We build spot-welding and handling cells for car-body and appliance plants, and bought-in robots now set our delivery times. We want a maker to design and build a floor-mounted six-axis industrial robot arm for us; the control cabinet is a separate order.

1. Volume: 200 arms a year. Price aim: 30,000 euros each, without cabinet.
2. Payload: 150 kg, with its centre up to 250 mm in front of the tool face, held and moved continuously anywhere in the working range.
3. Reach: 2,600 mm from the first, vertical axis to the wrist centre.
4. Range: at least ±150° about the vertical axis and ±100° of wrist bend.
5. Speed: at least 80°/s on the three main axes and 110°/s on the wrist axes.
6. Repeatability at the tool face: ±0.3 mm.
7. Tool face: ISO 9409-1-125-6-M10, as on our guns and grippers.
8. The base must fit a floor area of 1,000 x 1,000 mm. Our hall crane allows 1,350 kg.
9. Supply: 400 V three-phase by way of the cabinet, 5 kW mean draw. Cables must unplug at the base and must not sweep the floor as the arm turns.
10. Surroundings: weld spatter, dust and oil mist. No grease may drip on the work.
11. Safety to ISO 10218-1. The arm holds its load when power fails. The three main axes have mechanical end stops that work at full speed and load. With drive power off, one person can free each axis separately at the arm.
12. Any motor can be exchanged without taking the arm's links apart.
13. The maker should have a general machine shop with turning, milling, gear cutting, grinding, sheet-metal work, welding, moulding and painting, and regular suppliers for castings, forgings, extrusions, heat treatment, springs, rubber parts, electronics and drives.

**Design reasoning**

**What 150 kg at full stretch asks**

1. *Size the joints for the farthest pose.* The load's centre lies 232 + 250 = 482 mm from the wrist centre. With the lower arm 80° forward it is 2.67 m from the shoulder, so the payload alone gives 150 x 9.81 x 2.67 = 3.9 kN m. The links add an estimated 4.7, which makes 8.6 kN m. The elbow sees about 3.5 kN m and the wrist bend about 745 N m, both with an estimate for the links.

**Carrying that moment at the shoulder**

2. *A serial arm.* A parallel linkage would move the elbow's motor and reducer (67.5 kg) to the shoulder and save 67.5 x 9.81 x 1.06 = 0.7 kN m. That still leaves 7.9, so help is needed anyway, and the linkage adds rods and bearings just where that help has to act.

3. *A spring balancer.* Without one, axis 2 needs a reducer and motor almost twice as strong, which the price aim rules out. A gas cylinder would be smaller, but needs its pressure checked. Two nested springs pull on a pin 250 mm behind the shoulder. The trunnions lie 720 mm behind the shoulder and 10 mm above it, so the pull has almost no lever when the arm is upright. At 80° forward, 16.4 kN x 0.247 m = 4.05 kN m. That leaves about 4.55 for the drive there, and about 4.65 near 60° forward, where the springs pull less. So axes 1 and 2 can share one motor type.

**Turning without dragging cables**

4. *The slewing motor stands beside the axis.* A motor on the axis would be simpler, but twelve cables would then wrap round the outside. A 24-tooth pinion drives a 96-tooth centre gear on a hollow reducer. A fixed pipe of 88 mm bore takes the cables through the middle, where they twist.

**A slim wrist with its motors at the elbow**

5. *Three motors over the elbow, driving concentric shafts.* At the wrist their 32 kg would add 32 x 9.81 x 1.1 = 345 N m to the elbow, which has about 220 to spare. An outer tube, an inner tube and a solid shaft run through the forearm. Mitre gears turn the inner two drives towards axes 5 and 6. The price is coupling: motors 5 and 6 must follow axis 4, and motor 6 must follow axis 5.

**Drive against load**

6. *Rated torque is the smaller of motor x ratio x 0.8 and the reducer's rating.*
   - Axis 1: 35 x 149 x 0.8 = 4.2 kN m, used at 4.0. At an estimated 2,560 kg m², the 10 kN m peak reaches 100°/s in 0.45 s.
   - Axis 2: needs 4.65; motor 5.4, reducer 4.9 kN m.
   - Axis 3: needs 3.5; motor 4.2, reducer 3.72 kN m.
   - Axis 4: needs 745; motor 805, reducer 890 N m.
   - Axis 5: needs 745; motor 818, reducer 784 N m.
   - Axis 6: reducer 412 N m, which on this axis alone holds the load 280 mm off centre.

   The fastest main motor turns at 185 x 90/6 = 2,775 rpm, under its limit of 3,000. The cycloidal reducers' own main bearings carry the links; their tilting load has to be confirmed with the chosen units.

**Iron near the floor, aluminium far out**

7. *Base, turret and lower arm are ductile iron sand castings.* At 200 a year dies don't pay, and welding so many ribs would take too long. The lower arm is 180 mm deep, with twelve triangular pockets in front of a 15 mm back wall.

8. *The forearm is cast aluminium A356-T6.* Iron is about 2.6 times as heavy, and axis 2 has only 5% to spare. Near the wrist the tube is 144 mm outside and 112 inside. At the elbow's peak torque it takes about 5.2 kN m there: 5.2 million / 186,000 mm³ = 28 MPa.

9. *Wrist body and hand are ductile iron.* They are compact and full of bearing seats and highly loaded threads.

10. *The foot is 800 mm square.* At full stretch about 11 kN m acts on it. Over the 644 mm between outer anchor rows that is 17 kN, shared by two M20 anchors. A crash into a shoulder buffer, at up to 130 kN x 0.236 m = 31 kN m, makes it 48, and the anchors have to be chosen for that.

**Stopping and freeing the arm**

11. *A brake in every motor.* The shoulder's holds 72 x 192.75 = 13.9 kN m. Six release buttons at the base, one for each brake, work only while a seventh is held. They draw on the cabinet's 24 V. In a power cut that is gone and nobody could free a trapped person, so a portable 24 V battery comes with each arm. Its plug fits the signal socket in place of the cabinet's, and its 2 Ah hold a main axis's 1 A brake open for over an hour.

12. *Stops that are spent in a crash.* Axis 1 bends a steel pin. Axes 2 and 3 crush buffers of 3.3 and 1.4 kJ, against an estimated 3.0 and 1.3 kJ. At 90°/s the shoulder's would have to take over 3.3, more than it can, so the drive holds axis 2 to 80°/s. The load alone then brings 150 x 2.67² x (1.57² - 1.40²) / 2 = 0.27 kJ less. A larger buffer would press harder on turret and lower arm, or let the arm swing so far that the balancer's springs close up. All are replaced afterwards.

**Keeping grease in and spatter out**

13. O-rings seal the reducers. Lip seals close the wrist drives, the hand's far side and the gap round the cable pipe, and the balancer's springs run inside a welded barrel. Two locking sockets sit in a recess at the rear of the base. A conduit guides four cables round the turret's near ear, and lined clamps hold the other eight along the lower arm.

**Making**

- Large castings: cores form the hollows. Faces to be machined carry 3 mm of stock, and the outer walls of foot and lower arm have 1.2° of draft.
- Spur gears: 16MnCr5, turned, hobbed, case-hardened and ground. Ground flanks serve the repeatability.
- Shafts: tubes in C45, solid shafts in quenched and tempered 42CrMo4; turned, with milled key seats.
- Balancer: body, rod and piston are turned S355, welded; the springs are coiled hot, ground, peened and set. Rod and guide tube are ground and hard-chromed.
- Motor plate, side plate, hand cover: milled aluminium plate.
- Tool flange: turned 42CrMo4, drilled and blackened.
- Connector plate, harness bracket and button guard: laser-cut; the bracket is also bent.
- Bought: motors, reducers, stock mitre gears, bearings, seals, self-lubricating bushes, rod end, warning plate, buffers, sockets, plugs and the portable battery.

**Assembly and service**

1. Fit centre gear and bearings to reducer 1 and bolt it under the turret. Bolt the base to its carrier, then fit the cable pipe from below.
2. Fit motors 1 and 2, reducer 2, the shoulder buffers and the lower arm. Lay the cables of motors 1 and 2 in their clamp on the deck, which the balancer will cover.
3. Build the balancer in a press and weld its cap on. Hang it between the ears and pin its rod to the arm.
4. Build wrist and hand on a bench and shim the mitre gears. Tighten the side plate once the hand sits on its far bearing, then ream and dowel it. The spur gears and their cover follow.
5. Fit the outer tube, reducer 4 and the tube's wheel to the forearm, then thread the wrist's shafts through. Add the other two wheels, motor plate, motors and reducer 3, and bolt the forearm to the lower arm.
6. Fit the other cables, close the connector plate, grease and set the zeros.

Each motor comes out with its pinion or input gear through its own seat. The link must be supported first, because its brake goes with it.

**Check against the brief**

- 1, volume: the processes suit it, but the shop's hours per arm have to be worked out. Price: not costed yet, as it must be before release; the balancer, shared motor types, sand castings and stock mitre gears serve it.
- 2, payload: holding it isn't shown yet, as it takes 95% of rated torque on axes 2 and 5 with estimated links. Their weights have to be worked out from the model; if they are heavier, they need lightening or larger drives. Moving it continuously is to be tested.
- 3, reach: missed by 25 mm. The lower arm stops 10° short of level: 385 + 1,064 + 1,126 = 2,575 mm. The turret must carry the shoulder 26 mm farther forward, which loads axis 1 and the foot a little more, but not axis 2. The trunnions stay where the barrel clears the cables above the pipe, so the balancer's rod must be 26 mm longer. The turret's near wall, ribs and lifting eye have to be laid out again round the moved drum, so that the crank pin still finds its way in behind the wall.
- 4, range: met, ±170° and ±120°. At the end of its bend the hand clears the neck's pad by only 3 mm, which raw castings can use up, so the pad must be made flatter.
- 5, speed: met without load, at 80°/s on the slowest main axis and 130°/s at the wrist. To be tested with full load at full stretch: lifting it at the 80°/s asked takes 4.65 x 1.40 / 0.8 = 8.1 kW on axis 2, whose motor is rated at 5.5, and 3.5 x 1.40 / 0.8 = 6.1 kW on axis 3, whose motor is rated at 4.4. These ratings are for continuous running at about 1,500 rpm, though, and a lift through the whole range lasts only 140 / 80 = 1.75 s on axis 2 and 165 / 80 = 2.1 s on axis 3. It asks 4,650 / 192.75 / 0.8 = 30 N m of motor 2, rated at 35, and 3,500 / 185 / 0.8 = 24 N m of motor 3, rated at 28.4. Their torque curves must show before release that both give this at full speed, or larger motors are needed; the test must show that they don't overheat in continuous work.
- 6, repeatability: to be tested, once the reducers' lost motion at full stretch has been worked out.
- 7, tool face: met, with six M10 on 125 mm, pilot 80 H7 and pin hole 10 H7.
- 8, base: met, 821 x 800 mm of 1,000 x 1,000. Mass: met; the pieces add up to about 1,200 kg against the crane's 1,350. That exceeds the 1,100 specified, which must be corrected, and the first arm will be weighed.
- 9, plugs and cable path: met. The cables twist by 170 / 0.7 = 243° a metre and must be rated for it. Mean draw of 5 kW: to be tested.
- 10, sealing, and spatter on the open cables: to be tested.
- 11, holding: met, at the tightest with 43 x 185 N m = 8.0 kN m against 3.5 at the elbow. Separate release: met, in a power cut with the portable battery, which has to hang charged beside the arm, outside its range. Conformity to ISO 10218-1: to be tested. End stops: to be tested. The shoulder's buffer has 0.3 kJ to spare and the elbow's only 0.1, on estimates that have to be checked once the links are weighed. The shoulder's 0.3 also depends on the cabinet, a separate order, whose driver must be set to hold axis 2 to 80°/s.
- 12, motor exchange: met; the largest pinion, 96 mm, passes a 100 mm bore.
- 13, shop: met but for tooth grinding, hard-chroming, zinc-plating and blackening, which need outside suppliers.

Weak spots still open, the first two to be put to the buyer: the wrist has no mechanical stops. A worn balancer is exchanged whole, as its springs can't be let out. It must come back to us for scrapping, to be cut open in the press, and a steel plate welded on its barrel says so. Heavy places in turret, wrist body and hand may hold small voids, so the first castings are sectioned or X-rayed.

The model that follows doesn't have the shoulder's new place, the longer balancer rod, the flatter pad and the corrected mass yet. It can't be released until they are in it.

design.py (build123d, millimetres) builds the pieces and their assembly, and ends with product, the parts list, where each made piece names the folder of its shop programs. Its other words: bodies: what moves as one, the first standing still; joins: how the copies of a body hold; joints: a tree, each at 0 in the pose drawn; loops: pins that close a linkage; couples: gears, screws, belts and cables; springs: their two ends; cables: drawn only; order: each copy with the way it comes from, and how far; show: about six seconds of the product at work; stands: false if it is held, hung or bolted down; mounted: what a wall, door or bench holds; yearly: how many are made in a year; spec: the ratings, loads, sizes and flows of such a product; drives: what moves each axis; tools: tool points with their payload; tolerances: datums, sizes and fits that matter, by piece. Part 1 of 6:

FILE: design.py
"""Six-axis industrial robot for 150 kg at 2.6 m, with a spring balancer and an in-line wrist."""

import math
from functools import cache
from itertools import chain, pairwise
from typing import NamedTuple

from build123d import *


class Side(NamedTuple):
    """A face of a piece: the way it looks, its coordinate along that way, and its centre in the two other coordinates."""

    way: str
    level: float
    centre: tuple = (0, 0)

    def point(self, spot=(0, 0), out=0):
        place = [c + s for c, s in zip(self.centre, spot)]
        place.insert("xyz".index(self.way[1]), self.level + (out if self.way[0] == "+" else -out))
        return Vector(*place)

    def plane(self, spot=(0, 0), out=0):
        return Plane(self.point(spot, out), x_dir=(0, 1, 0) if self.way[1] == "x" else (1, 0, 0), z_dir=self.point(out=1) - self.point())

    def sunk(self, depth):
        return self._replace(level=self.level - (depth if self.way[0] == "+" else -depth))


class Slant(NamedTuple):
    """A face that looks along none of the piece's axes."""

    face: Plane

    def point(self, spot=(0, 0), out=0):
        return self.face.from_local_coords((*spot, out))

    def plane(self, spot=(0, 0), out=0):
        return Plane(self.point(spot, out), x_dir=self.face.x_dir, z_dir=self.face.z_dir)


class Seat(NamedTuple):
    """A round machined face or bore. A fit is held to H7 and has a lead-in."""

    side: Side
    d: float
    depth: float = 0
    fit: bool = False
    above: float = 8


class Flat(NamedTuple):
    """A machined face or pocket floor, bounded by a belt round circles."""

    side: Side
    circles: list
    above: float = 8


class Groove(NamedTuple):
    """A ring-shaped undercut from the diameter of its mouth to that of its floor, which starts at the side's level."""

    side: Side
    mouth: float
    floor: float
    width: float


class Lead(NamedTuple):
    """A cone that leads onto a boss of diameter d. It starts at the side's level; angle is that to the axis."""

    side: Side
    d: float
    length: float
    angle: float

    def radius(self, depth):
        return self.d / 2 - (self.length - depth) * math.tan(math.radians(self.angle))


class Holes(NamedTuple):
    """A pattern of drilled, tapped or reamed holes; sink is the diameter and depth of a counterbore, point the height of the drill's cone where it is drawn."""

    side: Side
    spots: list
    d: float
    depth: float
    kind: str = "drilled"
    pitch: float = 0
    sink: tuple = ()
    point: float = 0

    def places(self, grip=0):
        """Where screws bear that clamp this much above the holes."""
        return [self.side.plane(spot, grip).location for spot in self.spots]


class Reducer(NamedTuple):
    """A cycloidal reducer. Its flange seats on z = 0; the carrier's face lies at flange + front, and mouth is a counterbore in it that lets the grease through."""

    flange_d: float
    body_d: float
    carrier_d: float
    flange: float
    nose: float
    front: float
    rear: float
    case_m: int
    case_spots: tuple
    carrier_m: int
    carrier_spots: tuple
    bore: float
    ratio: float
    face_seal: float
    sink: float = 0
    mouth: tuple = ()

    @property
    def face(self):
        return self.flange + self.front


class Motor(NamedTuple):
    """A servo motor with brake and encoder. Its flange seats on z = 0 and its shaft points to -z."""

    square: float
    flange: float
    pilot_d: float
    bolt_circle: float
    bolt_m: int
    shaft_d: float
    shaft: float
    tip_m: int
    key: tuple
    body: float
    cap_d: float
    cap: float
    socket_z: float

    @property
    def spots(self):
        return ring(self.bolt_circle, 4, 45)


class Gear(NamedTuple):
    module: float
    teeth: int

    @property
    def radius(self):
        return self.module * self.teeth / 2

    @property
    def tip(self):
        return self.radius + self.module

    @property
    def thinning(self):
        return SPUR_THINNING * self.module


class Buffer(NamedTuple):
    """A crush buffer, and the y of its axis."""

    d: float
    length: float
    stroke: float
    joules: float
    y: float


class Stop(NamedTuple):
    """A block on the lower arm, by radius and angle about a joint, and turned from there by its slant. It faces anticlockwise (way 1) or clockwise, and meets its buffer when the arm has swung so far."""

    radius: float
    angle: float
    slant: float
    way: int
    swing: float
    buffer: Buffer

    @property
    def heading(self):
        return self.angle + self.slant


def polar(radius, angle):
    return radius * math.cos(math.radians(angle)), radius * math.sin(math.radians(angle))


def ring(d, count, start=0):
    return tuple(polar(d / 2, start + 360 * k / count) for k in range(count))


def groups(d, count, step):
    """Three groups of holes on a circle, as a reducer's carrier has them between its cranks."""
    return tuple(polar(d / 2, 120 * group + step * (k - (count - 1) / 2)) for group in range(3) for k in range(count))


def oblong(u0, u1, v0, v1, r):
    return [(u0 + r, v0 + r, r), (u1 - r, v0 + r, r), (u1 - r, v1 - r, r), (u0 + r, v1 - r, r)]


def swung(circles, angle, centre=(0, 0)):
    """An outline turned about its origin and moved to a centre."""
    cos, sin = polar(1, angle)
    return [(centre[0] + u * cos - v * sin, centre[1] + u * sin + v * cos, *r) for u, v, *r in circles]


def quartered(circles):
    """The same outline in all four corners."""
    return [swung(circles, 90 * k) for k in range(4)]


# Axes. The robot reaches toward -x; the shoulder and elbow motors are on the -y side.
SHOULDER_X, SHOULDER_Z = -385, 720
ARM_LENGTH, ELBOW_OFFSET, FOREARM_LENGTH, HAND_LENGTH = 1080, 240, 1100, 232
LEAN, PITCH, BEND = 23, 22, 34
PAYLOAD = 150  # with its centre up to 250 off the flange
RANGES = {1: (-170, 170), 2: (-80, 60), 3: (-70, 95), 4: (-360, 360), 5: (-120, 120), 6: (-360, 360)}  # from upright, square and straight

# Shop sizes
STOCK, DRAFT, LEAD_IN = 3, 1.2, 0.8
EDGE, BREAK = 2, 1.5  # the round on a casting's open edges, and the chamfer round its machined faces
BEVEL = STOCK + BREAK  # that chamfer as it is cast, before the stock comes off
PLAY, PRESS, FIRM = 0.04, 0.08, 0.02  # how much smaller a shaft that slides is than its bore, how much larger a bush, and how tight a bearing's ring
THREAD_PITCH = {3: 0.5, 4: 0.7, 5: 0.8, 6: 1, 8: 1.25, 10: 1.5, 12: 1.75, 16: 2, 20: 2.5}
CLEARANCE = {3: 3.4, 4: 4.5, 5: 5.5, 6: 6.6, 8: 9, 10: 11, 12: 13.5, 16: 17.5, 20: 24}
HEAD_D = {3: 5.5, 4: 7, 5: 8.5, 6: 10, 8: 13, 10: 16, 12: 18, 16: 24}  # ISO 4762
COUNTERBORE = {6: (11, 6.5), 8: (15, 9), 10: (18, 11), 12: (20, 13), 16: (26, 17.5)}
HARD_WASHERS = {10: (18, 10.5, 1.6), 12: (20, 13, 2)}  # ISO 7092, 300 HV, under the heads of large screws in aluminium
PLUG_M, PLUG_PITCH = 10, 1  # grease plugs, DIN 906, and filling nipples, DIN 71412, which seal on their taper
ZERO_D, ZERO_DEPTH = 6, 10  # a reamed hole in each link of a joint; the two line up at zero and take a setting pin or bar

# Reducers. Pilots and screw circles are estimates: take them from the chosen unit's drawing
BASE_REDUCER = Reducer(520, 450, 390, 30, 48, 63, 32, 16, ring(488, 24, 7.5), 16, groups(330, 6, 15), 170, 37.3, 280, mouth=(176, 6))
SHOULDER_REDUCER = Reducer(325, 280, 240, 30, 25, 45, 55, 12, ring(303, 24, 7.5), 16, groups(190, 6, 17), 58, 192.75, 145)
ELBOW_REDUCER = Reducer(295, 252, 220, 30, 25, 45, 42, 12, ring(276, 24, 7.5), 16, groups(172, 6, 18), 58, 185, 130)
ROLL_REDUCER = Reducer(216, 176, 168, 27, 0, 16, 45, 8, ring(194, 16, 11.25), 10, ring(146, 12, 15), 64, 63, 118, sink=9)  # sealed, and greased for life
BEND_REDUCER = Reducer(190, 156, 146, 18, 12, 22, 34, 8, ring(174, 16, 11.25), 12, groups(118, 3, 24), 34, 81, 90, mouth=(66, 6))
FLANGE_REDUCER = Reducer(159, 130, 118, 16, 10, 20, 29, 6, ring(146, 16, 11.25), 8, ring(100, 12, 15), 27, 81, 71, mouth=(44, 10))

# Motors
LARGE_MOTOR = Motor(176, 20, 114.3, 200, 12, 35, 79, 12, (10, 8, 56), 268, 88, 59, 175)
ELBOW_MOTOR = LARGE_MOTOR._replace(body=230, socket_z=150)
WRIST_MOTOR = Motor(130, 13, 110, 145, 8, 22, 55, 8, (6, 6, 36), 165, 80, 45, 105)
MOTOR_PILOT, MOTOR_SHOULDER = 5, 8  # how far pilot and shaft shoulder stand off the flange
MOTOR_EYE = (40, 62)  # the M8 hole for a lifting eye in the side of the large motors
RATING_PLATE = 0.6  # two on the side of each motor, and one on its encoder

# Gears
BASE_PINION, CENTRE_GEAR = Gear(3, 24), Gear(3, 96)
# Pinion and wheel of each wrist motor. The wheels get smaller toward the motors, so that a pinion passes the other wheels without touching them
WRIST_STAGES = {4: (Gear(2, 36), Gear(2, 50)), 5: (Gear(2, 41), Gear(2, 45)), 6: (Gear(2, 46), Gear(2, 40))}
HAND_GEAR, LARGE_MITRE, SMALL_MITRE = Gear(2, 30), Gear(3, 25), Gear(2, 20)
BEND_SUN, FLANGE_SUN = Gear(1.25, 22), Gear(1, 23)  # on the input gears of reducers 5 and 6; at ratio 81 their crank gears have twice the teeth, and reach out to 70 and 58.5
# Spur teeth are thinned by this share of the module. A mesh then has 0.27 of backlash on axis 1 and 0.18 in the wrist, of which the centres' tolerances take 0.12 and 0.13,
# and growth in the quench 0.10 and 0.04. The five meshes of axis 6 add 1.1 minutes of arc at the flange, and that of axis 1 0.2 at the turret.
# The hardened flanks go to a gear grinder outside the shop, to ISO 1328 grade 6; its stock is left out of the programs
PRESSURE_ANGLE, SPUR_THINNING, MITRE_THINNING = 20, 0.045, 0.04  # mitre teeth are thinned by so many mm, and set with shims
LARGE_MITRE_HUB, SMALL_MITRE_HUB = (30.5, 49.5), (15, 34)  # front and back face, from the apex
LARGE_SHIM, SMALL_SHIM = 1.5, 2  # packs that set each mitre gear's distance from its apex
TUBE_KEY, SHAFT_KEY, INPUT_KEY = (8, 5, 18), (5, 5, 16), (6, 6, 28)  # width, height, length; DIN 6885, the low form on the thin tubes; tight in shaft and hub, and under 95 MPa at peak torque

# Bearings as bore, outside, width, and lip seals as shaft, outside, width
BEARINGS = {
    6824: (120, 150, 16), 6813: (65, 85, 10), 6010: (50, 80, 16), 6007: (35, 62, 14), 16007: (35, 62, 9), 6907: (35, 55, 10), 6204: (20, 47, 14), 6803: (17, 26, 5),
    6202: (15, 35, 11), 6002: (15, 32, 9), 6901: (12, 24, 6)}
SEALS = {"Pipe seal": (100, 125, 12), "Roll seal": (54, 70, 10), "Wheel seal": (38, 62, 7), "Core seal": (20, 26, 4), "Sleeve seal": (38, 65, 8), "Hand seal": (72, 85, 8)}
FLOAT, CENTRE_FLOAT = 3, 0.8  # the room beside a floating bearing at the far end of a long shaft, and over the centre gear's upper one
CENTRE_FOOT_Z, CENTRE_CLIP = 292, (152.4, 144.4, 2.5)  # the centre gear's lower bearing stands in the reducer's carrier on this snap ring

# Base
FOOT, FOOT_Z, FOOT_TOP, FOOT_CORNER, PAD_TOP = 800, 40, 70, 50, 75
BASE_TOP, BASE_SEAT_Z, BASE_DECK_Z = 283, 275, 243
BASE_SKIN = [(0, FOOT_TOP - 5), (364, FOOT_TOP - 5), (364, FOOT_TOP - 0.5), (334, FOOT_TOP + 0.5, 45), (239, 258, 20), (238, BASE_TOP - BREAK), (238 - BEVEL, BASE_TOP + STOCK), (0, BASE_TOP + STOCK)]
BASE_ROOM = [(0, 0), (324, 0), (321, FOOT_TOP - 6, 40), (231, BASE_DECK_Z - STOCK, 20), (0, BASE_DECK_Z - STOCK)]
ANCHOR_SPOTS, FLOOR_DOWELS = [(235, 322), (322, 235)], [(322, 322), (-322, -322)]
ANCHOR_PAD = [(345, 225, 38), (345, 345, 38), (225, 345, 38), (222, 326, 26), (326, 222, 26)]
SOLE, SOLE_POCKET = [(322, 230, 32), (322, 322, 32), (230, 322, 32)], [(292, 268, 9), (296, 296, 9), (268, 292, 9)]
MIDDLE_SOLE = oblong(332, 362, -50, 50, 12)
BOX_X, BOX_HALF, BOX_TOP, BOX_WALL, PLATE_X = 418, 135, 318, 15, 376
LIFTING_BOSS, LIFTING_TOP = [(-318, 0, 52), (-230, 0, 62)], 156
PLATE_HALF, PLATE_Z, PLATE_THICK, GASKET = 112, (78, 296), 6, (2, 1.7)  # the connector plate
BOARD, BOARD_AT, BOARD_RISE = (170, 60, 1.6), 58, 25  # the brake board behind it
BOARD_HEADERS = {"cabinet": (-66, -22), "brakes": (16.3, -22)}  # the first pin of each
PIPE_D, PIPE_BORE, PIPE_FLANGE, PIPE_TOP = 100, 88, (150, 10), 480
BRACKET_X, BRACKET, BRACKET_FOOT, BRACKET_CLAMP_Z = 112, (56, 193, 6), 50, 95  # holds the harness under the deck: width, height, thickness
SWITCH_AT, SWITCH, SWITCH_SPOTS, GLAND_AT = (310, -96), (60, 40, 20), [(22, -13), (22, 13)], (334, -63)  # the reference switch of axis 1, under the way of the turret's lug

# Turret
SKIRT_R, SKIRT_Z, TURRET_SEAT_Z, RING_R, RING_TOP, DECK_Z, CHAMBER_Z = 284, 340, 368, 268, 436, 452, 434
BASE_MOTOR_ANGLE, PEDESTAL_Z, PEDESTAL_R, PEDESTAL_PLATE = -85, 525, 60, 23
DRUM_R, DRUM_Y, DISH_R, DISH_Y, SHOULDER_MOTOR_Y = 196, (-160, 21), 178, -128, -135
WALL, WALL_Y = 28, -73
TRUNNION_X, TRUNNION_Z, EAR_R, TRUNNION_D, TRUNNION_CAP = 335, 730, 76, 40, (68, 8)
WALL_OUTLINE = [(-300, 425), (238, 425), (268, 492, 80), (430, 745, EAR_R), (385, 812, 50), (40, 812, 500), (-170, 846, 300), (-300, 897)]
WALL_WINDOW = [(-60, 582, 30), (25, 582, 30), (25, 622, 32), (-48, 622, 32)]
CHIN_ROOTS = [(*polar(RING_R - 63, angle), 60) for angle in (244, 150)]  # just inside the ring
CHIN, CHIN_FOOT = CHIN_ROOTS + [(-258, -25, 50), (-238, -92, 74)], CHIN_ROOTS + [(-224, -22, 48), (-192, -74, 72)]
GUSSET = [(-530, 522), (-440, 514, 60), (-308, 428), (-195, 428), (-195, 700), (-480, 700)]
GUSSET_POCKETS = [[(-420, 513, 4), (-340, 462, 6), (-340, 513, 6)], [(-322, 452, 8), (-272, 452, 8), (-272, 546, 8), (-322, 522, 8)], [(-256, 452, 8), (-210, 452, 8), (-210, 608, 8), (-256, 558, 8)]]
LIFTING_EYE, FRONT_LUG, LUG_Y = (-535, 558), (-580, 642), 77
TURRET_LUG, TURRET_LUG_Z = [(-328, -24, 6), (-328, 24, 6), (-291, 24, 26), (-264, 80), (-264, -80), (-291, -24, 26)], (348, 382)  # meets the stop pin
SKIRT_FILLET = 30  # cast inside the skirt to feed it, and milled out
TURRET_LUG_RIB = [(-322, 380), (-256, 380), (-256, 416), (-282, 416)]  # ties it to the chin

# Lower arm, upright, with the shoulder axis at its origin
ARM_Y, ARM_BACK, ARM_WALL, RIB, HUB_GRIP = 88, 268, 13, 11, 32  # depths
ARM_OUTLINE = [(0, 0, 195), (1152, 595, -1100), (0, ARM_LENGTH, 148), (3298, 350, 3500)]
STARS = [(-54, 441), (-50, 680)]
FRONT_NODES = [(-194, 292), (-194, 431), (-188, 558), (-176, 690), (-162, 815)]
REAR_NODES = [(72, 330), (54, 455), (46, 552), (48, 671), (58, 772)]
LATTICE_FROM, LATTICE_TO, STEP_R, STEP_Y = 335, 308, 262, 220  # the radii about the shoulder and elbow axes
HUB_RELIEF_R = 148  # a cast groove round the elbow's hub face, whose flank bevels the edge of the arm's head
NECK_Y, NECK_FROM = 196, 156  # outside the elbow reducer the step is shallower, which leaves the neck 72 thick
ARM_PADS = [oblong(-44, 60, 205, 266, 10), [(-174, 134, 14), (-96, 186, 14), (-125, 222, 14), (-178, 178, 14)]]
CRANK, CRANK_R, CRANK_Y, CRANK_PIN_D = 250, 48, (136, 200), 35  # the balancer's pin

# Forearm, level, with the elbow axis at its origin
DISC_R, DISC_Y, ELBOW_SEAT_Y, ELBOW_MOTOR_Y = 190, (80, 112), 153, 72
WEB_Y = 136  # a web on the far side joins gear case and elbow disc
WEB_OUTLINE = [(-278, 226), (-278, 152, 14), (-228, 138, 14), (-228, 66, 80), (-204, -46, 90), (-143, -127), (-70, 40), (-70, 168), (-110, 186, 60), (-179, 186, 22), (-179, 226)]  # notched for the arm's edge while a buffer is crushed
WEB_POCKETS = {  # by the level of their floors
    84: oblong(-264, -222, 166, 214, 10),
    100: [(-168, 96, 10), (-146, 100, 9), (-100, 158, 9), (-164, 158, 10)]}
WEB_HOLLOWS, WEB_HOLLOW_Y = [[(-180, -30, 10), (-146, -70, 9), (0, 0, -146), (-152, 58, 10), (-198, 58, 12)]], 96  # on its inner side
CASE_X, CASE_FACE_X, CASE_FLOOR_X, MOTOR_PLATE = -282, -178, -264, 20
CASE_HALF, LEDGE_Z = 140, 86
CASE_OUTLINE = [(-50, -52, 90), (58, -120, 22), (58, 150, 22), (102, 194, -22), (118, 238, 22), (115, 356, 25), (-115, 356, 25)]
PLATE_OUTLINE = [(-118, 110, 22), (39, 110, 22), (95, 182, -34), (118, 238, 22), (115, 356, 25), (-115, 356, 25)]
TUBE_SKIN = [(105, -825 - STOCK), (105, -800, 3), (115, -800, 3), (115, -736, 14), (72, -700, 24), (75, -425)]
FLARE = [(-430, 75, 0), (-385, 78, -3), (-335, 88, -12), (-275, 110, -28)]  # x, radius, drop of the centre
TUBE_WALL, ZERO_LUG, ZERO_LUG_D = 16, (6, -226), 12
WRIST_MOTOR_ANGLES = {4: 253.8, 5: 144.5, 6: 35.5}  # round the forearm's axis, from +y

# Wrist, with its centre at the origin and +x toward the elbow
NECK_R, NECK_FLANGE, WRIST_R, WRIST_SEAT_Y, WRIST_BOSS = 61, (105, 218, 246), 108, -99, (65, 91)
NECK_PAD = (124, 174, -11, 11)  # under the neck
# Stations of the three concentric shafts, from the wrist centre
ROLL_TUBE, BEND_TUBE, FLANGE_SHAFT = (54, 42, 290, 851), (38, 24, 24, 898), (20, 16, 920.5)  # diameters, then ends
ROLL_INPUT_X, ROLL_SHIM = (296, 324), 2  # the reducer's input gear, and the ring between it and the tube's front bearing
RETAINER, RETAINER_SPOTS, RETAINER_GAP = (110, 72, 6), ring(96, 4, 45), 0.1  # outside, bore and flange; the gap under the flange lets its spigot clamp the rear bearing
WHEEL_X = {4: (828, 852, 872), 5: (873.5, 878, 894), 6: (899, 902, 918)}  # hub, start and end of the teeth
SLEEVE_D, SLEEVE_FLANGE, SLEEVE_BEARINGS = 84, (112, 10), (51, 136)
CROSS_BEARING_Y, SPUR_HUB_Y, SPUR_Y, HAND_CASE_Y, HAND_COVER = 36, 85, (93, 104), (64, 87, 109), 10
# The input shafts of axes 5 and 6, from the apex of their mitre gears
BEND_INPUT_Z, BEND_INPUT_BORES = (66, 104, 114, 128), (20, 17)  # the reducer's input gear: start and end of its keyed shank and of its teeth, and their bores
INPUT_DISC_Z, INPUT_DISC_SPOTS = (46, 51, 63), ring(124, 4, 45)  # boss, seat and back of the disc that holds the inner bearing
FLANGE_INPUT_Z, FLANGE_TAIL_Z, WAVE_ROOM = (40, 64, 72, 84), -25, 1.5  # the reducer's input gear; the shaft's end behind the apex, and the wave washer there

# Hand, with the wrist centre at its origin and the flange toward -x
HAND_R, HAND_SEAT_X, HAND_RIM, SIDE_Y, SIDE_PLATE = 83, -177, (88, -195), -136, 28
HAND_SHOULDER_X = -127  # it passes the pad under the wrist's neck at the end of axis 5
SIDE_OUTLINE = [(0, 0, 96), (-82, 97, -25), (-152, 54, 18), (-152, -54, 18), (-82, -97, -25)]
TOOL_D, TOOL_PILOT, TOOL_CIRCLE, TOOL_M, TOOL_SKIRT = 160, (80, 6), 125, 10, 30  # ISO 9409-1-125-6-M10

# Balancer, along z from its trunnions toward its rod
BALANCER_Y, BALANCER_D, BALANCER_BORE, BALANCER_ENDS, BOSS_FACE = 100, 245, 229, (-224, 380), 140
ROD_D, ROD_BORE, ROD_LENGTH, ROD_EYE, PISTON, GUIDE_D = 55, 33, 610, 65, 20, 28
ROD_FLATS, ROD_NUT = (50, 16), (55, 18)  # across flats and length of the rod's spanner flats, and of the nut that locks the rod end
JOURNAL_D, JOURNAL_END, WELDED_PLAY = 35, 56, 0.3  # the trunnion pins in their bushes; the play of what runs in a welded seat
WARNING_PLATE, WARNING_Z = (110, 120, 1), -190  # width, length and thickness; where it starts on the barrel
# Outside, wire, active coils, free length, hand. They pull 8.2 kN with the arm upright and 16.4 kN at full reach,
# where the hardened and set bar has 635 MPa of the 840 that EN 13906-1 allows it
OUTER_SPRING, INNER_SPRING, SPRING_STEP = (218, 20, 10.5, 810, "right"), (170, 16, 13, 780, "left"), 6  # the outer one is centred on a step of head and piston

# Stops. Axis 1 runs into a pin that stands in a well. At full speed its neck takes 3.9 kJ by bending 40 degrees under 75 to 130 kN, and it is then replaced
STOP_PIN_X, STOP_SHANK, STOP_NECK, STOP_SLEEVE = 316, (50, 50), (44, 90), (54, 40)  # diameter and length of each
STOP_WELL, STOP_WELL_Z = [(0, -22, 30), (0, 22, 30)], 288
# Axes 2 and 3 run blocks that are let into the lower arm into buffers on ribs of turret and forearm. A buffer is crushed by half, under 130 and 72 kN at most, and is then replaced
ELBOW_BUFFER, SHOULDER_BUFFER, BUFFER_FOOT, OVERRUN = Buffer(36, 50, 25, 1400, 170), Buffer(44, 65, 33, 3300, 54), 10, 2
STOP_BLOCK, ELBOW_BLOCK, SHOULDER_BLOCK, STOP_SUNK, STOP_SPOTS = (44, 76), 56, 66, 8, [(0, -19), (0, 19)]  # width and length, and the two heights
ELBOW_STOPS = [Stop(223, 244, 0, -1, RANGES[3][0] - OVERRUN, ELBOW_BUFFER), Stop(188, 282, 16, 1, RANGES[3][1] + OVERRUN, ELBOW_BUFFER)]  # the second lies behind the disc
SHOULDER_STOPS = [Stop(236, 88, -9, -1, -RANGES[2][1] - OVERRUN, SHOULDER_BUFFER), Stop(193, 130, 11, 1, OVERRUN - RANGES[2][0], SHOULDER_BUFFER)]
# The ribs: their outlines, outward from the buffer's axis and back from its foot; where their tops start to slope, and where and at what y they end
ELBOW_LUGS = [
    ([(-24, 0), (19, 0), (19, 80, 10), (-24, 80, 10)], (26, 82, WEB_Y), WEB_Y - 6),
    ([(-26, 0), (19, 0), (4, 46, 60), (-52, 106, 8), (-72, 84, 8), (-38, 37)], (30, 108, 132), DISC_Y[1] - 6)]
SHOULDER_LUGS = [
    ([(-38, 0), (24, 0), (24, 70, 10), (-38, 70, 10)], (25, 72, 32), 15),
    ([(-32, 0), (23, 0), (4, 46, 60), (-26, 100, 10), (-80, 84, 10), (-52, 36)], (30, 102, 20), 6)]
ELBOW_TOE_Y, SHOULDER_TOE_Y, TOE_RUN, TOE_R = 145, 25, 1.5, 12  # where the toes meet the faces, their length for each mm of height, and their hollow
REAR_SHELF, REAR_SHELF_Y = [(-62, -58), (26, -18, 10), (26, 72, 12), (-76, 66)], (WALL_Y + 3, -17, 19)  # ties the rear rib to drum and wall
SHELF_HOLLOW = [(-48, -10, 9), (44, 14, 9), (44, 50, 9), (-58, 46, 9)]

# Cable clamps and plugs
CLAMP_SIZE, CLAMP_RISE, CLAMP_FOOT, CLAMP_SPOTS = 38, 30, 14, [(0, -32), (0, 32)]
CLAMP_BORE, BASE_CLAMP_BORE, INNER_CLAMP_AT = 32, 25, (160, 0)  # the linings are pressed in 1.7 by the power cables and 0.5 by the encoder cables; the last clamp before the conduit
WALL_CLAMP_AT, CONDUIT, CONDUIT_BEND = (178, 604), (42.5, 36.5), 44  # the sleeve round the near ear: outside, bore
CONDUIT_WAY = [(230, -14, 505), (322, -14, 505), (322, WALL_Y - CLAMP_RISE, 522), (235, WALL_Y - CLAMP_RISE, WALL_CLAMP_AT[1]), (128, WALL_Y - CLAMP_RISE, WALL_CLAMP_AT[1])]
EARTH_TAB_AT, EARTH_TAB = (180, 532), (22, 56, 2)  # under the wall clamp
POWER_D, WRIST_POWER_D, ENCODER_D, TIE_BORE = 14, 10.5, 8, 33  # the cables, and a tie drawn tight on their bundle
CASE_TIES = [  # where the harness is tied to saddles on the gear case, its heading there, and the way to the case; two sit flush on the flat side that the casting is clamped on
    ((-316, -70, 356), (0, -0.92, -0.4), (1, 0, 0)), ((-254, -170, 264), (0.76, 0, -0.65), (0, 1, 0)), ((-194, -170, 222), (1, 0, -0.2), (0, 1, 0))]
TIE_BAND, SADDLE_RISE, SADDLE_BAR, SADDLE_FOOT, SADDLE_SPOT, SADDLE_PAD = (7.6, 1.5), 30, 5, 5.5, (-17, 0), (-28, 11, -12, 12)
LARGE_PLUG, SMALL_PLUG, ENCODER_PLUG = (40, 36, 82, 60), (28, 26, 52, 48), (22, 20, 58, 42)  # thread, body, reach, tail

# What follows from these
SHOULDER = (SHOULDER_X, SHOULDER_Z)
TRUNNION = (TRUNNION_X, TRUNNION_Z)
ARM = Pos(SHOULDER_X, 0, SHOULDER_Z) * Rot(0, LEAN, 0)
ELBOW = ARM * Pos(0, 0, ARM_LENGTH) * Rot(0, PITCH - LEAN, 0)
WRIST = ELBOW * Pos(-FOREARM_LENGTH, 0, ELBOW_OFFSET)
HAND = WRIST * Rot(0, BEND, 0)
CRANK_AT = (ARM * Pos(CRANK, BALANCER_Y, 0)).position
PULL = CRANK_AT - Vector(TRUNNION_X, BALANCER_Y, TRUNNION_Z)
BALANCER = Plane((TRUNNION_X, BALANCER_Y, TRUNNION_Z), x_dir=(0, 1, 0), z_dir=PULL).location
ROD_Z = PULL.length - ROD_EYE - ROD_LENGTH
HEAD_Z = BALANCER_ENDS[1] - 24
INNER_LENGTH = round(HEAD_Z - ROD_Z - PISTON, 2)
OUTER_LENGTH = INNER_LENGTH + 2 * SPRING_STEP
BASE_MOTOR_AT = polar(BASE_PINION.radius + CENTRE_GEAR.radius, BASE_MOTOR_ANGLE)
ROLL_AXIS = (0, ELBOW_OFFSET)
WRIST_MOTOR_AT = {n: tuple(c + d for c, d in zip(ROLL_AXIS, polar(sum(gear.radius for gear in WRIST_STAGES[n]), a))) for n, a in WRIST_MOTOR_ANGLES.items()}
ROLL_SEAT_X = NECK_FLANGE[2] + 2 + ROLL_REDUCER.flange
ROLL_FACE_X = ROLL_SEAT_X - ROLL_REDUCER.face
PINION_X = -4 * HAND_GEAR.radius
FAR_EAR_Y = 2 * BALANCER_Y - WALL_Y - WALL


# Ways of drawing
def level(z):
    return Plane.XY.offset(z)


def side_view(y):
    """Sketches in x and z; the normal points to -y."""
    return Plane.XZ.offset(-y)


def end_view(x):
    """Sketches in y and z."""
    return Plane.YZ.offset(x)


def belt_arcs(circles, grow=0):
    """A belt laid anticlockwise round circles (u, v, r), hollow where r is negative: each arc's start, middle, end and radius."""
    circles = [(u, v, r + grow) for u, v, r in circles]
    normals = [math.degrees(math.atan2(b[1] - a[1], b[0] - a[0]) - math.acos((a[2] - b[2]) / math.dist(a[:2], b[:2]))) for a, b in pairwise(circles + circles[:1])]
    arcs = []
    for (u, v, r), before, after in zip(circles, normals[-1:] + normals, normals):
        sweep = (after - before) % 360 if r >= 0 else -((before - after) % 360)
        arcs.append((*[(u + polar(r, before + part * sweep)[0], v + polar(r, before + part * sweep)[1]) for part in (0, 0.5, 1)], r))
    return arcs


def belt(plane, circles, grow=0):
    arcs, edges = belt_arcs(circles, grow), []
    for (start, middle, end, _), following in pairwise(arcs + arcs[:1]):
        if math.dist(start, end) > 1e-4:
            edges.append(Edge.make_three_point_arc(start, middle, end))
        if math.dist(end, following[0]) > 1e-4:
            edges.append(Edge.make_line(end, following[0]))
    return plane * Face(Wire(edges))


def rounded(points):
    """The circles of a polygon whose corners (u, v, r) are rounded."""
    if sum(a[0] * b[1] - a[1] * b[0] for a, b in pairwise(points + points[:1])) < 0:
        points = points[::-1]
    circles = []
    for before, (u, v, *r), after in zip(points[-1:] + points, points, points[1:] + points[:1]):
        a, b = ((Vector(*p[:2]) - Vector(u, v)).normalized() for p in (before, after))
        radius = r[0] if r else 0
        centre = Vector(u, v) + (a + b) * (radius / abs(a.cross(b).Z) if radius else 0)
        circles.append((centre.X, centre.Y, math.copysign(radius, b.cross(a).Z)))
    return circles


def chamfered(points):
    """The points of a polygon whose corners (r, z, c) are chamfered."""
    result = []
    for before, (u, v, *c), after in zip(points[-1:] + points, points, points[1:] + points[:1]):
        for other in (before, after) if c else ():
            part = c[0] / math.dist((u, v), other[:2])
            result.append((u + (other[0] - u) * part, v + (other[1] - v) * part))
        result += [] if c else [(u, v)]
    return result


def spin(profile, plane=Plane.XY, mode=Mode.ADD):
    """Revolves a half section (r, z, corner radius) about the plane's normal."""
    section = Plane(plane.origin, x_dir=plane.x_dir, z_dir=-plane.y_dir)
    return revolve(belt(section, rounded(profile)), Axis(plane.origin, plane.z_dir), mode=mode)


def turn(profile, plane=Plane.XY, mode=Mode.ADD):
    """Revolves a half section (r, z, chamfer) about the plane's normal."""
    spin(chamfered(profile), plane, mode)


def along_y(centre=(0, 0)):
    return Side("+y", 0, centre).plane()


def along_x(centre=(0, 0)):
    return Side("+x", 0, centre).plane()


def drafted(plane, circles, height, edge=0, draft=DRAFT, faced=False):
    """A pad that narrows away from its plane, with its far edge rounded, or bevelled where that end is faced."""
    with BuildPart() as pad:
        loft([belt(plane, circles), belt(plane.offset(height), circles, -abs(height) * math.tan(math.radians(draft)))], ruled=True)
        far = pad.faces().sort_by(Axis(plane.origin, plane.z_dir * height))[-1].edges()
        if edge:
            fillet(far, edge)
        if faced:
            chamfer(far, BEVEL)
    return pad.part


def slab(plane, circles, height):
    """A cast plate with all its edges rounded."""
    with BuildPart() as plate:
        extrude(belt(plane, circles), height)
        fillet(plate.edges(), EDGE)
    return plate.part


def lying_in(plane, edges):
    return edges.filter_by(lambda edge: all(abs(plane.to_local_coords(edge @ t).Z) < 1e-3 for t in (0, 0.5, 1)))


def sink(plane, pockets):
    """Cuts pockets into a cast face of the part that is being built, and rounds their mouths."""
    add(pockets, mode=Mode.SUBTRACT)
    fillet(lying_in(plane, edges(Select.NEW)), EDGE)


def post(places, d, length, mode=Mode.ADD):
    """Cylinders that stand on the given planes."""
    add([Solid.make_cylinder(d / 2, length, plane) for plane in places], mode=mode)


def tapped(side, spots, m, depth=0, pitch=0):
    return Holes(side, spots, m, depth or 2 * m, "tapped", pitch or THREAD_PITCH[m])


def through(side, spots, m, depth, sunk=False):
    return Holes(side, spots, CLEARANCE[m], depth, sink=COUNTERBORE[m] if sunk else ())


def reamed(side, spots, d, depth):
    return Holes(side, spots, d, depth, "reamed")


def grease_ports(side, spots, depth):
    return tapped(side, spots, PLUG_M, depth, PLUG_PITCH)


def zero_hole(side, depth=ZERO_DEPTH, spot=(0, 0), d=ZERO_D):
    return reamed(side, [spot], d, depth)._replace(point=0.3 * d)


def lug_face(stop, centre=(0, 0)):
    """Where a buffer stands so that it lies flat on its block when they meet. The face's x points away from the joint."""
    (x, z), (cos, sin) = swung([(stop.radius, 0)], stop.angle + stop.swing, centre)[0], polar(1, stop.heading + stop.swing)
    ahead = Vector(-sin, 0, cos) * stop.way
    return Slant(Plane(Vector(x, stop.buffer.y, z) + ahead * (STOP_BLOCK[1] / 2 + stop.buffer.length), x_dir=(cos, 0, sin), z_dir=-ahead))


def behind(face, outline):
    """The circles, in x and z, of an outline that lies across and behind a lug's face."""
    return rounded([(point.X, point.Z, *r) for u, v, *r in outline for point in [face.point((u, 0), -v)]])


def lug(face, outline, slope, root, toe, top):
    """A rib that rises from y = root, carries a buffer on its face and slopes away behind it. Under the buffer its face runs out in a hollow toe."""
    (start, end, tail), (inner, *_), (outer, *_), ahead = slope, *outline[:2], face.plane().z_dir
    section = Plane(face.point() - Vector(0, face.point().Y, 0), x_dir=ahead, z_dir=ahead.cross(Vector(0, 1, 0)))  # ahead of the face, and y
    run = TOE_RUN * (toe - root)
    with BuildPart() as rib:
        extrude(belt(side_view(root), behind(face, [(inner, -run), (outer, -run), *outline[1:], outline[0]])), root - top)
        profile = [(run, root), (0, toe, TOE_R), (0, top, 3), (-start, top), (-end, tail), (-end, root)]
        extrude(belt(section, rounded(profile)), 100, both=True, mode=Mode.INTERSECT)
    return rib.part


def pilot_hole(holes):
    """Diameter and depth of what is drilled before tap or reamer."""
    if holes.kind == "tapped":
        return round(holes.d - holes.pitch + 0.001, 1), holes.depth + 3 * holes.pitch
    return (holes.d - 0.2, holes.depth + (0.5 if holes.point else 1.5)) if holes.kind == "reamed" else (holes.d, holes.depth)


def flat_plane(side):
    """The sketch plane of a side, in the piece's own two coordinates."""
    plane = {"x": end_view, "y": side_view, "z": level}[side.way[1]](side.level)
    return Plane(side.point(), x_dir=plane.x_dir, z_dir=plane.z_dir)


def cutters(feature):
    """What a seat, a flat, a groove, a lead or a pattern of holes takes away."""
    side, r = feature.side, getattr(feature, "d", 0) / 2
    if isinstance(feature, Flat):
        return [extrude(belt(flat_plane(side), feature.circles), feature.above, dir=side.plane().z_dir, mode=Mode.PRIVATE)]
    if isinstance(feature, Groove):
        inner, outer = sorted((feature.floor / 2, feature.mouth / 2 + math.copysign(1, feature.mouth - feature.floor)))
        return [spin([(inner, 0), (outer, 0), (outer, -feature.width), (inner, -feature.width)], side.plane(), Mode.PRIVATE)]
    if isinstance(feature, Lead):
        return [spin([(feature.radius(0), 0), (r + 1, 0), (feature.radius(feature.length + 0.5), -feature.length - 0.5)], side.plane(), Mode.PRIVATE)]
    if isinstance(feature, Seat):
        mouth = [(r, -LEAD_IN), (r + LEAD_IN, 0), (0, 0)] if feature.fit else [(r, feature.above), (0, feature.above)]
        return [spin([(0, -feature.depth), (r, -feature.depth), *mouth], side.plane(), Mode.PRIVATE)]
    steps = [(0, -0.5), *sorted({pilot_hole(feature), (feature.d, feature.depth), *([feature.sink] if feature.sink else [])}, reverse=True)]
    wall = [(d / 2, -z) for (_, start), (d, end) in pairwise(steps) for z in (start, end)]
    hole = spin([(0, wall[0][1]), *wall, (0, wall[-1][1] - feature.point)], mode=Mode.PRIVATE)
    return [place * hole for place in feature.places()]


def machine(*features):
    """Cuts the features into the part that is being built."""
    if features:
        add([cutter for feature in features for cutter in cutters(feature)], mode=Mode.SUBTRACT)


def motor_seat(side, motor, depth, bore):
    """The pilot for a motor, with a step for its O-ring, and the way for its pinion."""
    return [Seat(side, motor.pilot_d + 5, 1.6), Seat(side.sunk(1.6), motor.pilot_d, MOTOR_PILOT - 0.6, fit=True), Seat(side, bore, depth)]


# Base
BASE_UNDERSIDE = Side("-z", BASE_DECK_Z)
BASE_REAR = Side("+x", PLATE_X, (0, sum(PLATE_Z) / 2))
BASE_STOP = Side("+z", STOP_WELL_Z, (STOP_PIN_X, 0))
STOP_FLOOR = 8  # under the pin
BASE_ZERO_AT = polar(SKIRT_R - 9, -18)
PIPE_SPOTS = ring(128, 4, 45)
PLATE_HEIGHT = PLATE_Z[1] - PLATE_Z[0]
PLATE_SPOTS = [(u * (PLATE_HALF - 7), v * (PLATE_HEIGHT / 2 - 21)) for u in (-1, 1) for v in (-1, 0, 1)]
ANCHOR_HOLES = through(Side("+z", PAD_TOP), [spot for corner in quartered(ANCHOR_SPOTS) for spot in corner], 20, PAD_TOP + 1)
FLOOR_DOWEL_HOLES = reamed(Side("-z", 0), FLOOR_DOWELS, 16, PAD_TOP + 2)
BASE_CARRIER_HOLES = through(BASE_UNDERSIDE, BASE_REDUCER.carrier_spots, 16, HUB_GRIP + 1)
PIPE_HOLES = tapped(BASE_UNDERSIDE, PIPE_SPOTS, 8, 18)
BOND_HOLE = tapped(BASE_UNDERSIDE, [(112, -50)], 6, 14)  # earths the casting
PLATE_HOLES = tapped(BASE_REAR.sunk(GASKET[1]), PLATE_SPOTS, 6, 14)
BASE_STOP_HOLE = through(BASE_STOP.sunk(STOP_SHANK[1]), [(0, 0)], 10, STOP_FLOOR + 1)
BRACKET_SPOTS = [(BRACKET_X + u, BRACKET_FOOT - 16) for u in (-15, 15)]
BRACKET_HOLES = tapped(BASE_UNDERSIDE, BRACKET_SPOTS, 8, 18)
BASE_DRAIN = grease_ports(BASE_UNDERSIDE, [(-82, 0)], HUB_GRIP + 2)  # opens under the reducer
SWITCH_HOLES = tapped(Side("+z", BOX_TOP, SWITCH_AT), SWITCH_SPOTS, 5, 13)
GLAND_HOLE = tapped(Side("+z", BOX_TOP, GLAND_AT), [(0, 0)], 12, 12, 1.5)
GLAND_WAY = Holes(GLAND_HOLE.side, [(0, 0)], 8, 44)
BASE_ZERO = zero_hole(Side("+z", BOX_TOP, BASE_ZERO_AT))
BASE_CLAMPING = through(Side("+z", FOOT_TOP), [(-368, -130), (-368, 130), *[(u * 130, v * 368) for u in (-1, 1) for v in (-1, 1)]], 8, 16)  # for the machining fixture
LIFTING_HOLE = tapped(Side("+z", LIFTING_TOP, LIFTING_BOSS[0][:2]), [(0, 0)], 20, 30)
BASE_CUTS = {
    "sole": [Flat(Side("-z", 0), [(u, v, r + 10) for u, v, r in sole]) for sole in quartered(SOLE) + quartered(MIDDLE_SOLE)],
    "underside of the deck": [Seat(BASE_UNDERSIDE, 372)],
    "top": [Seat(Side("+z", BASE_TOP), 492)],
    "carrier pilot": [Seat(Side("+z", BASE_TOP), BASE_REDUCER.carrier_d, BASE_TOP - BASE_SEAT_Z, fit=True)],
    "pipe seat": [Seat(Side("+z", BASE_SEAT_Z), PIPE_D, HUB_GRIP + 4, fit=True), Seat(BASE_UNDERSIDE, PIPE_D + 5, 1.6)],
    "anchor pad": [Flat(Side("+z", PAD_TOP), corner) for corner in quartered([(u, v, r + 3) for u, v, r in ANCHOR_PAD])],
    "stop pin": [Seat(BASE_STOP, 56), Seat(BASE_STOP, *STOP_SHANK, fit=True), BASE_STOP_HOLE],
    "reference edge": [Flat(Side("+z", FOOT_Z - 2), oblong(-80, 80, FOOT / 2 - 0.8, FOOT / 2 + 30, 12), 40)],
    "carrier screws": [BASE_CARRIER_HOLES], "pipe screws": [PIPE_HOLES], "earth screw": [BOND_HOLE], "floor dowels": [FLOOR_DOWEL_HOLES], "bracket screws": [BRACKET_HOLES], "drain": [BASE_DRAIN],
}
BASE_JIG = [ANCHOR_HOLES, LIFTING_HOLE, PLATE_HOLES, SWITCH_HOLES, GLAND_WAY, GLAND_HOLE, BASE_ZERO]


@cache
def base_casting():
    with BuildPart() as base:
        add(drafted(level(FOOT_Z), oblong(-FOOT / 2, FOOT / 2, -FOOT / 2, FOOT / 2, FOOT_CORNER), FOOT_TOP - FOOT_Z, 6))
        spin(BASE_SKIN)
        add(drafted(level(FOOT_Z + 1), LIFTING_BOSS, LIFTING_TOP - FOOT_Z - 1, 14, 6))
        add(drafted(level(FOOT_Z), oblong(140, BOX_X + 3, -BOX_HALF, BOX_HALF, 24), BOX_TOP - FOOT_Z, 14))
        fillet(lying_in(level(FOOT_Z), base.edges()), EDGE)
        spin([(0, BASE_TOP + STOCK), (247, BASE_TOP + STOCK), (266, BOX_TOP + 5), (0, BOX_TOP + 5)], mode=Mode.SUBTRACT)
        add(drafted(level(BOX_TOP + 1), swung([(u, v, r + 1) for u, v, r in STOP_WELL], 0, BASE_STOP.centre), STOP_WELL_Z + STOCK - BOX_TOP - 1, draft=3), mode=Mode.SUBTRACT)
        add([drafted(level(FOOT_TOP - 2), corner, PAD_TOP + STOCK - FOOT_TOP + 2, draft=5, faced=True) for corner in quartered(ANCHOR_PAD)])
        hollow = FOOT / 2 - BOX_WALL
        add(drafted(level(FOOT_Z - 1), oblong(-hollow, hollow, -hollow, hollow, 36), 18, 6, 3), mode=Mode.SUBTRACT)
        add([drafted(level(FOOT_Z + 19), pad, -FOOT_Z - 19 - STOCK, draft=2, faced=True) for pad in quartered(SOLE) + quartered(MIDDLE_SOLE)])
        add([drafted(level(-STOCK - 1), pocket, 56, draft=2) for pocket in quartered(SOLE_POCKET)], mode=Mode.SUBTRACT)
        spin(BASE_ROOM, mode=Mode.SUBTRACT)
        inside = BOX_HALF - BOX_WALL
        add(drafted(level(FOOT_Z - 1), oblong(100, 328, -inside, inside, 20), BASE_DECK_Z - FOOT_Z - 8, 12), mode=Mode.SUBTRACT)
        add(drafted(level(BASE_DECK_Z - 24), oblong(222, 320, 8 - inside, inside - 8, 16), 42, 12), mode=Mode.SUBTRACT)
        extrude(belt(end_view(262), oblong(-PLATE_HALF + 14, PLATE_HALF - 14, PLATE_Z[0] + 18, PLATE_Z[1] - 18, 16)), 200, mode=Mode.SUBTRACT)
        add([drafted(level(FOOT_TOP + 2), oblong(268, 352, *span, 16), PLATE_Z[1] - FOOT_TOP - 2, 10) for span in ((4 - inside, -56), (56, inside - 4))], mode=Mode.SUBTRACT)
        socket = STOP_WELL_Z - STOP_SHANK[1] - STOP_FLOOR
        extrude(belt(level(socket), oblong(218, STOP_PIN_X + 33, -48, 48, 16)), PLATE_Z[1] - socket - 17)  # round the stop pin
        recess = rounded([(96, BASE_DECK_Z - STOCK - 1), (146, BASE_DECK_Z - STOCK - 1), (142, BASE_DECK_Z + 14, 6), (100, BASE_DECK_Z + 14, 6)])
        revolve(belt(Plane.XZ.rotated((0, 0, 45)), recess), Axis.Z, 270, mode=Mode.SUBTRACT)
        extrude(belt(end_view(PLATE_HOLES.side.level), oblong(-PLATE_HALF - 3, PLATE_HALF + 3, PLATE_Z[0] - 3, PLATE_Z[1] + 3, 13)), 80, mode=Mode.SUBTRACT)
        fillet([edge for edge in base.edges(Select.NEW) if edge.bounding_box().min.X > BOX_X - BOX_WALL], EDGE)
        spin([(0, 200), (PIPE_D / 2 - 2, 200), (PIPE_D / 2 - 4, BASE_SEAT_Z + STOCK), (BASE_REDUCER.carrier_d / 2 - STOCK, BASE_SEAT_Z + STOCK), (BASE_REDUCER.carrier_d / 2 - 2, 300), (0, 300)], mode=Mode.SUBTRACT)
    return base.part


def make_base():
    with BuildPart() as base:
        add(base_casting())
        machine(*chain(*BASE_CUTS.values()), *BASE_JIG, BASE_CLAMPING)
    return base.part


# Turret
TURRET_SEAT = Side("-z", TURRET_SEAT_Z)
PEDESTAL = Side("+z", PEDESTAL_Z, BASE_MOTOR_AT)
DISH = Side("-y", SHOULDER_MOTOR_Y, SHOULDER)
DRUM_BACK = Side("+y", DRUM_Y[1], SHOULDER)
EARS = [Side("-y", WALL_Y, TRUNNION), Side("+y", FAR_EAR_Y + WALL, TRUNNION)]
BASE_CASE_HOLES = tapped(TURRET_SEAT, BASE_REDUCER.case_spots, 16, 30)
SHOULDER_CASE_HOLES = tapped(DRUM_BACK, SHOULDER_REDUCER.case_spots, 12)
BASE_MOTOR_HOLES = tapped(PEDESTAL, LARGE_MOTOR.spots, 12, PEDESTAL_PLATE + 4)
SHOULDER_MOTOR_HOLES = tapped(DISH, LARGE_MOTOR.spots, 12, 18)
TRUNNION_SPOTS = ring(54, 4, 45)
TRUNNION_HOLES = [tapped(ear, TRUNNION_SPOTS, 6, 14) for ear in EARS]
TURRET_CLAMP_HOLES = [tapped(Side("-y", WALL_Y, WALL_CLAMP_AT), CLAMP_SPOTS, 6, 17), tapped(Side("+z", DECK_Z + 2, (-95, 215)), [spot[::-1] for spot in CLAMP_SPOTS], 6, 14)]
TURRET_CLAMP_HOLES += [tapped(Side("+z", CONDUIT_WAY[0][2] - CLAMP_RISE, INNER_CLAMP_AT), CLAMP_SPOTS, 6, 14)]
EARTH_TAB_HOLE, SPARE_HOLE = tapped(Side("-y", WALL_Y, EARTH_TAB_AT), [(0, 0)], 6, 16), tapped(Side("-y", WALL_Y), [(234, 484)], 8, 14)
SHOULDER_LUG_FACES = [lug_face(stop, SHOULDER) for stop in SHOULDER_STOPS]
SHOULDER_BUFFER_HOLES = [tapped(face, [(0, 0)], 8, 18) for face in SHOULDER_LUG_FACES]
TAG_HOLES = tapped(Side("-y", WALL_Y - 4, (180, 733)), [(-18, 0), (18, 0)], 8)
TURRET_PORTS = [grease_ports(Side("+z", DECK_Z + 14, (-92, -186)), [(0, 0)], 36), grease_ports(Side("-y", DISH_Y, SHOULDER), [(100, 62), (0, -140)], 24), grease_ports(Side("+z", DECK_Z), [(-70, 160)], 22)]
TURRET_ZEROS = [zero_hole(Side("-z", SKIRT_Z, BASE_ZERO_AT), 36), zero_hole(Side("-x", SHOULDER_X - DRUM_R, (2, SHOULDER_Z)))]
TURRET_CLAMPING = [  # for the machining fixtures
    through(Side("-z", SKIRT_Z), [polar(SKIRT_R - 10, angle) for angle in (0, 110, 140, 235, 300, 330)], 8, 38),
    through(Side("+y", 12), [(-297, 485)], 8, 28),
    through(Side("+y", 15), [(-233, 500)], 8, 31),
    through(Side("-y", WALL_Y), [(90, 760)], 8, 16),
]

TURRET_CUTS = {
    "base reducer seat": [Seat(Side("-z", SKIRT_Z), BASE_REDUCER.flange_d + 4, TURRET_SEAT_Z - SKIRT_Z), Seat(TURRET_SEAT, BASE_REDUCER.body_d, BASE_REDUCER.rear + 2, fit=True)],
    "centre bearing seat": [Seat(Side("-z", CHAMBER_Z), 170), Seat(Side("-z", CHAMBER_Z), BEARINGS[6824][1], DECK_Z + CENTRE_FLOAT - CHAMBER_Z, fit=True), Seat(Side("-z", DECK_Z), 136, 2)],
    "seal seat": [Seat(Side("-z", DECK_Z + 2), 125, 12, fit=True), Seat(Side("-z", DECK_Z + 14), PIPE_D + 6, 14)],
    "base motor seat": [Flat(PEDESTAL, oblong(-96, 96, -96, 90.5, 10)), *motor_seat(PEDESTAL, LARGE_MOTOR, 8, 92)],
    "shoulder motor seat": [Seat(DISH, 256), *motor_seat(DISH, LARGE_MOTOR, 30, 76)],
    "shoulder reducer seat": [Seat(DRUM_BACK, SHOULDER_REDUCER.flange_d + 5), Seat(DRUM_BACK, SHOULDER_REDUCER.body_d, SHOULDER_REDUCER.rear + 2, fit=True)],
    "trunnion seat": [cut for ear in EARS for cut in (Seat(ear, 90), Seat(ear, TRUNNION_D, WALL + 2, fit=True))],
    "case screws": [BASE_CASE_HOLES, SHOULDER_CASE_HOLES], "motor screws": [BASE_MOTOR_HOLES, SHOULDER_MOTOR_HOLES], "trunnion screws": TRUNNION_HOLES,
}


@cache
def turret_wall():
    """The near wall, which leaves the drum at a slant and ends in the near ear."""
    with BuildPart() as wall:
        extrude(belt(side_view(DRUM_Y[0]), rounded(WALL_OUTLINE)), DRUM_Y[0] - DRUM_Y[1])
        back = WALL_Y + WALL
        plan = [(-260, -150), (-200, -150, 30), (-98, WALL_Y, 60), (450, WALL_Y), (450, back), (-105, back, 40), (-190, 15, 30), (-260, 15)]
        extrude(belt(level(400), rounded(plan)), 600, mode=Mode.INTERSECT)
        fillet(wall.edges(), EDGE)
        pocket = [(-186, -106, 8), (-104, back + 1), (-104, 40), (-186, 40)]
        extrude(belt(level(DECK_Z + 20), rounded(pocket)), 340, mode=Mode.SUBTRACT)
        extrude(belt(side_view(-150), WALL_WINDOW), -150, mode=Mode.SUBTRACT)
        fillet(wall.edges(Select.NEW), EDGE)
        panels = [rounded([(70, 490, 16), (225, 490, 16), (300, 620, 16), (262, 785, 16), (70, 785, 16)]), oblong(-80, 52, 676, 790, 16)]
        sink(side_view(back), [drafted(side_view(back + 1), panel, 15, 6, 5) for panel in panels])
        spin([(0, WALL_Y - STOCK), (40, WALL_Y - STOCK), (42, WALL_Y + 2), (0, WALL_Y + 2)], along_y(TRUNNION))
        add(drafted(side_view(WALL_Y + 1), oblong(148, 212, 720, 746, 6), 5, EDGE, 10))
    return wall.part


def rear_shelf():
    """A plate on two legs."""
    foot, under, top = REAR_SHELF_Y
    with BuildPart() as shelf:
        extrude(belt(side_view(foot), behind(SHOULDER_LUG_FACES[0], REAR_SHELF)), foot - top)
        add(drafted(side_view(foot - 1), behind(SHOULDER_LUG_FACES[0], SHELF_HOLLOW), foot - 1 - under, 7, 1), mode=Mode.SUBTRACT)
    return shelf.part
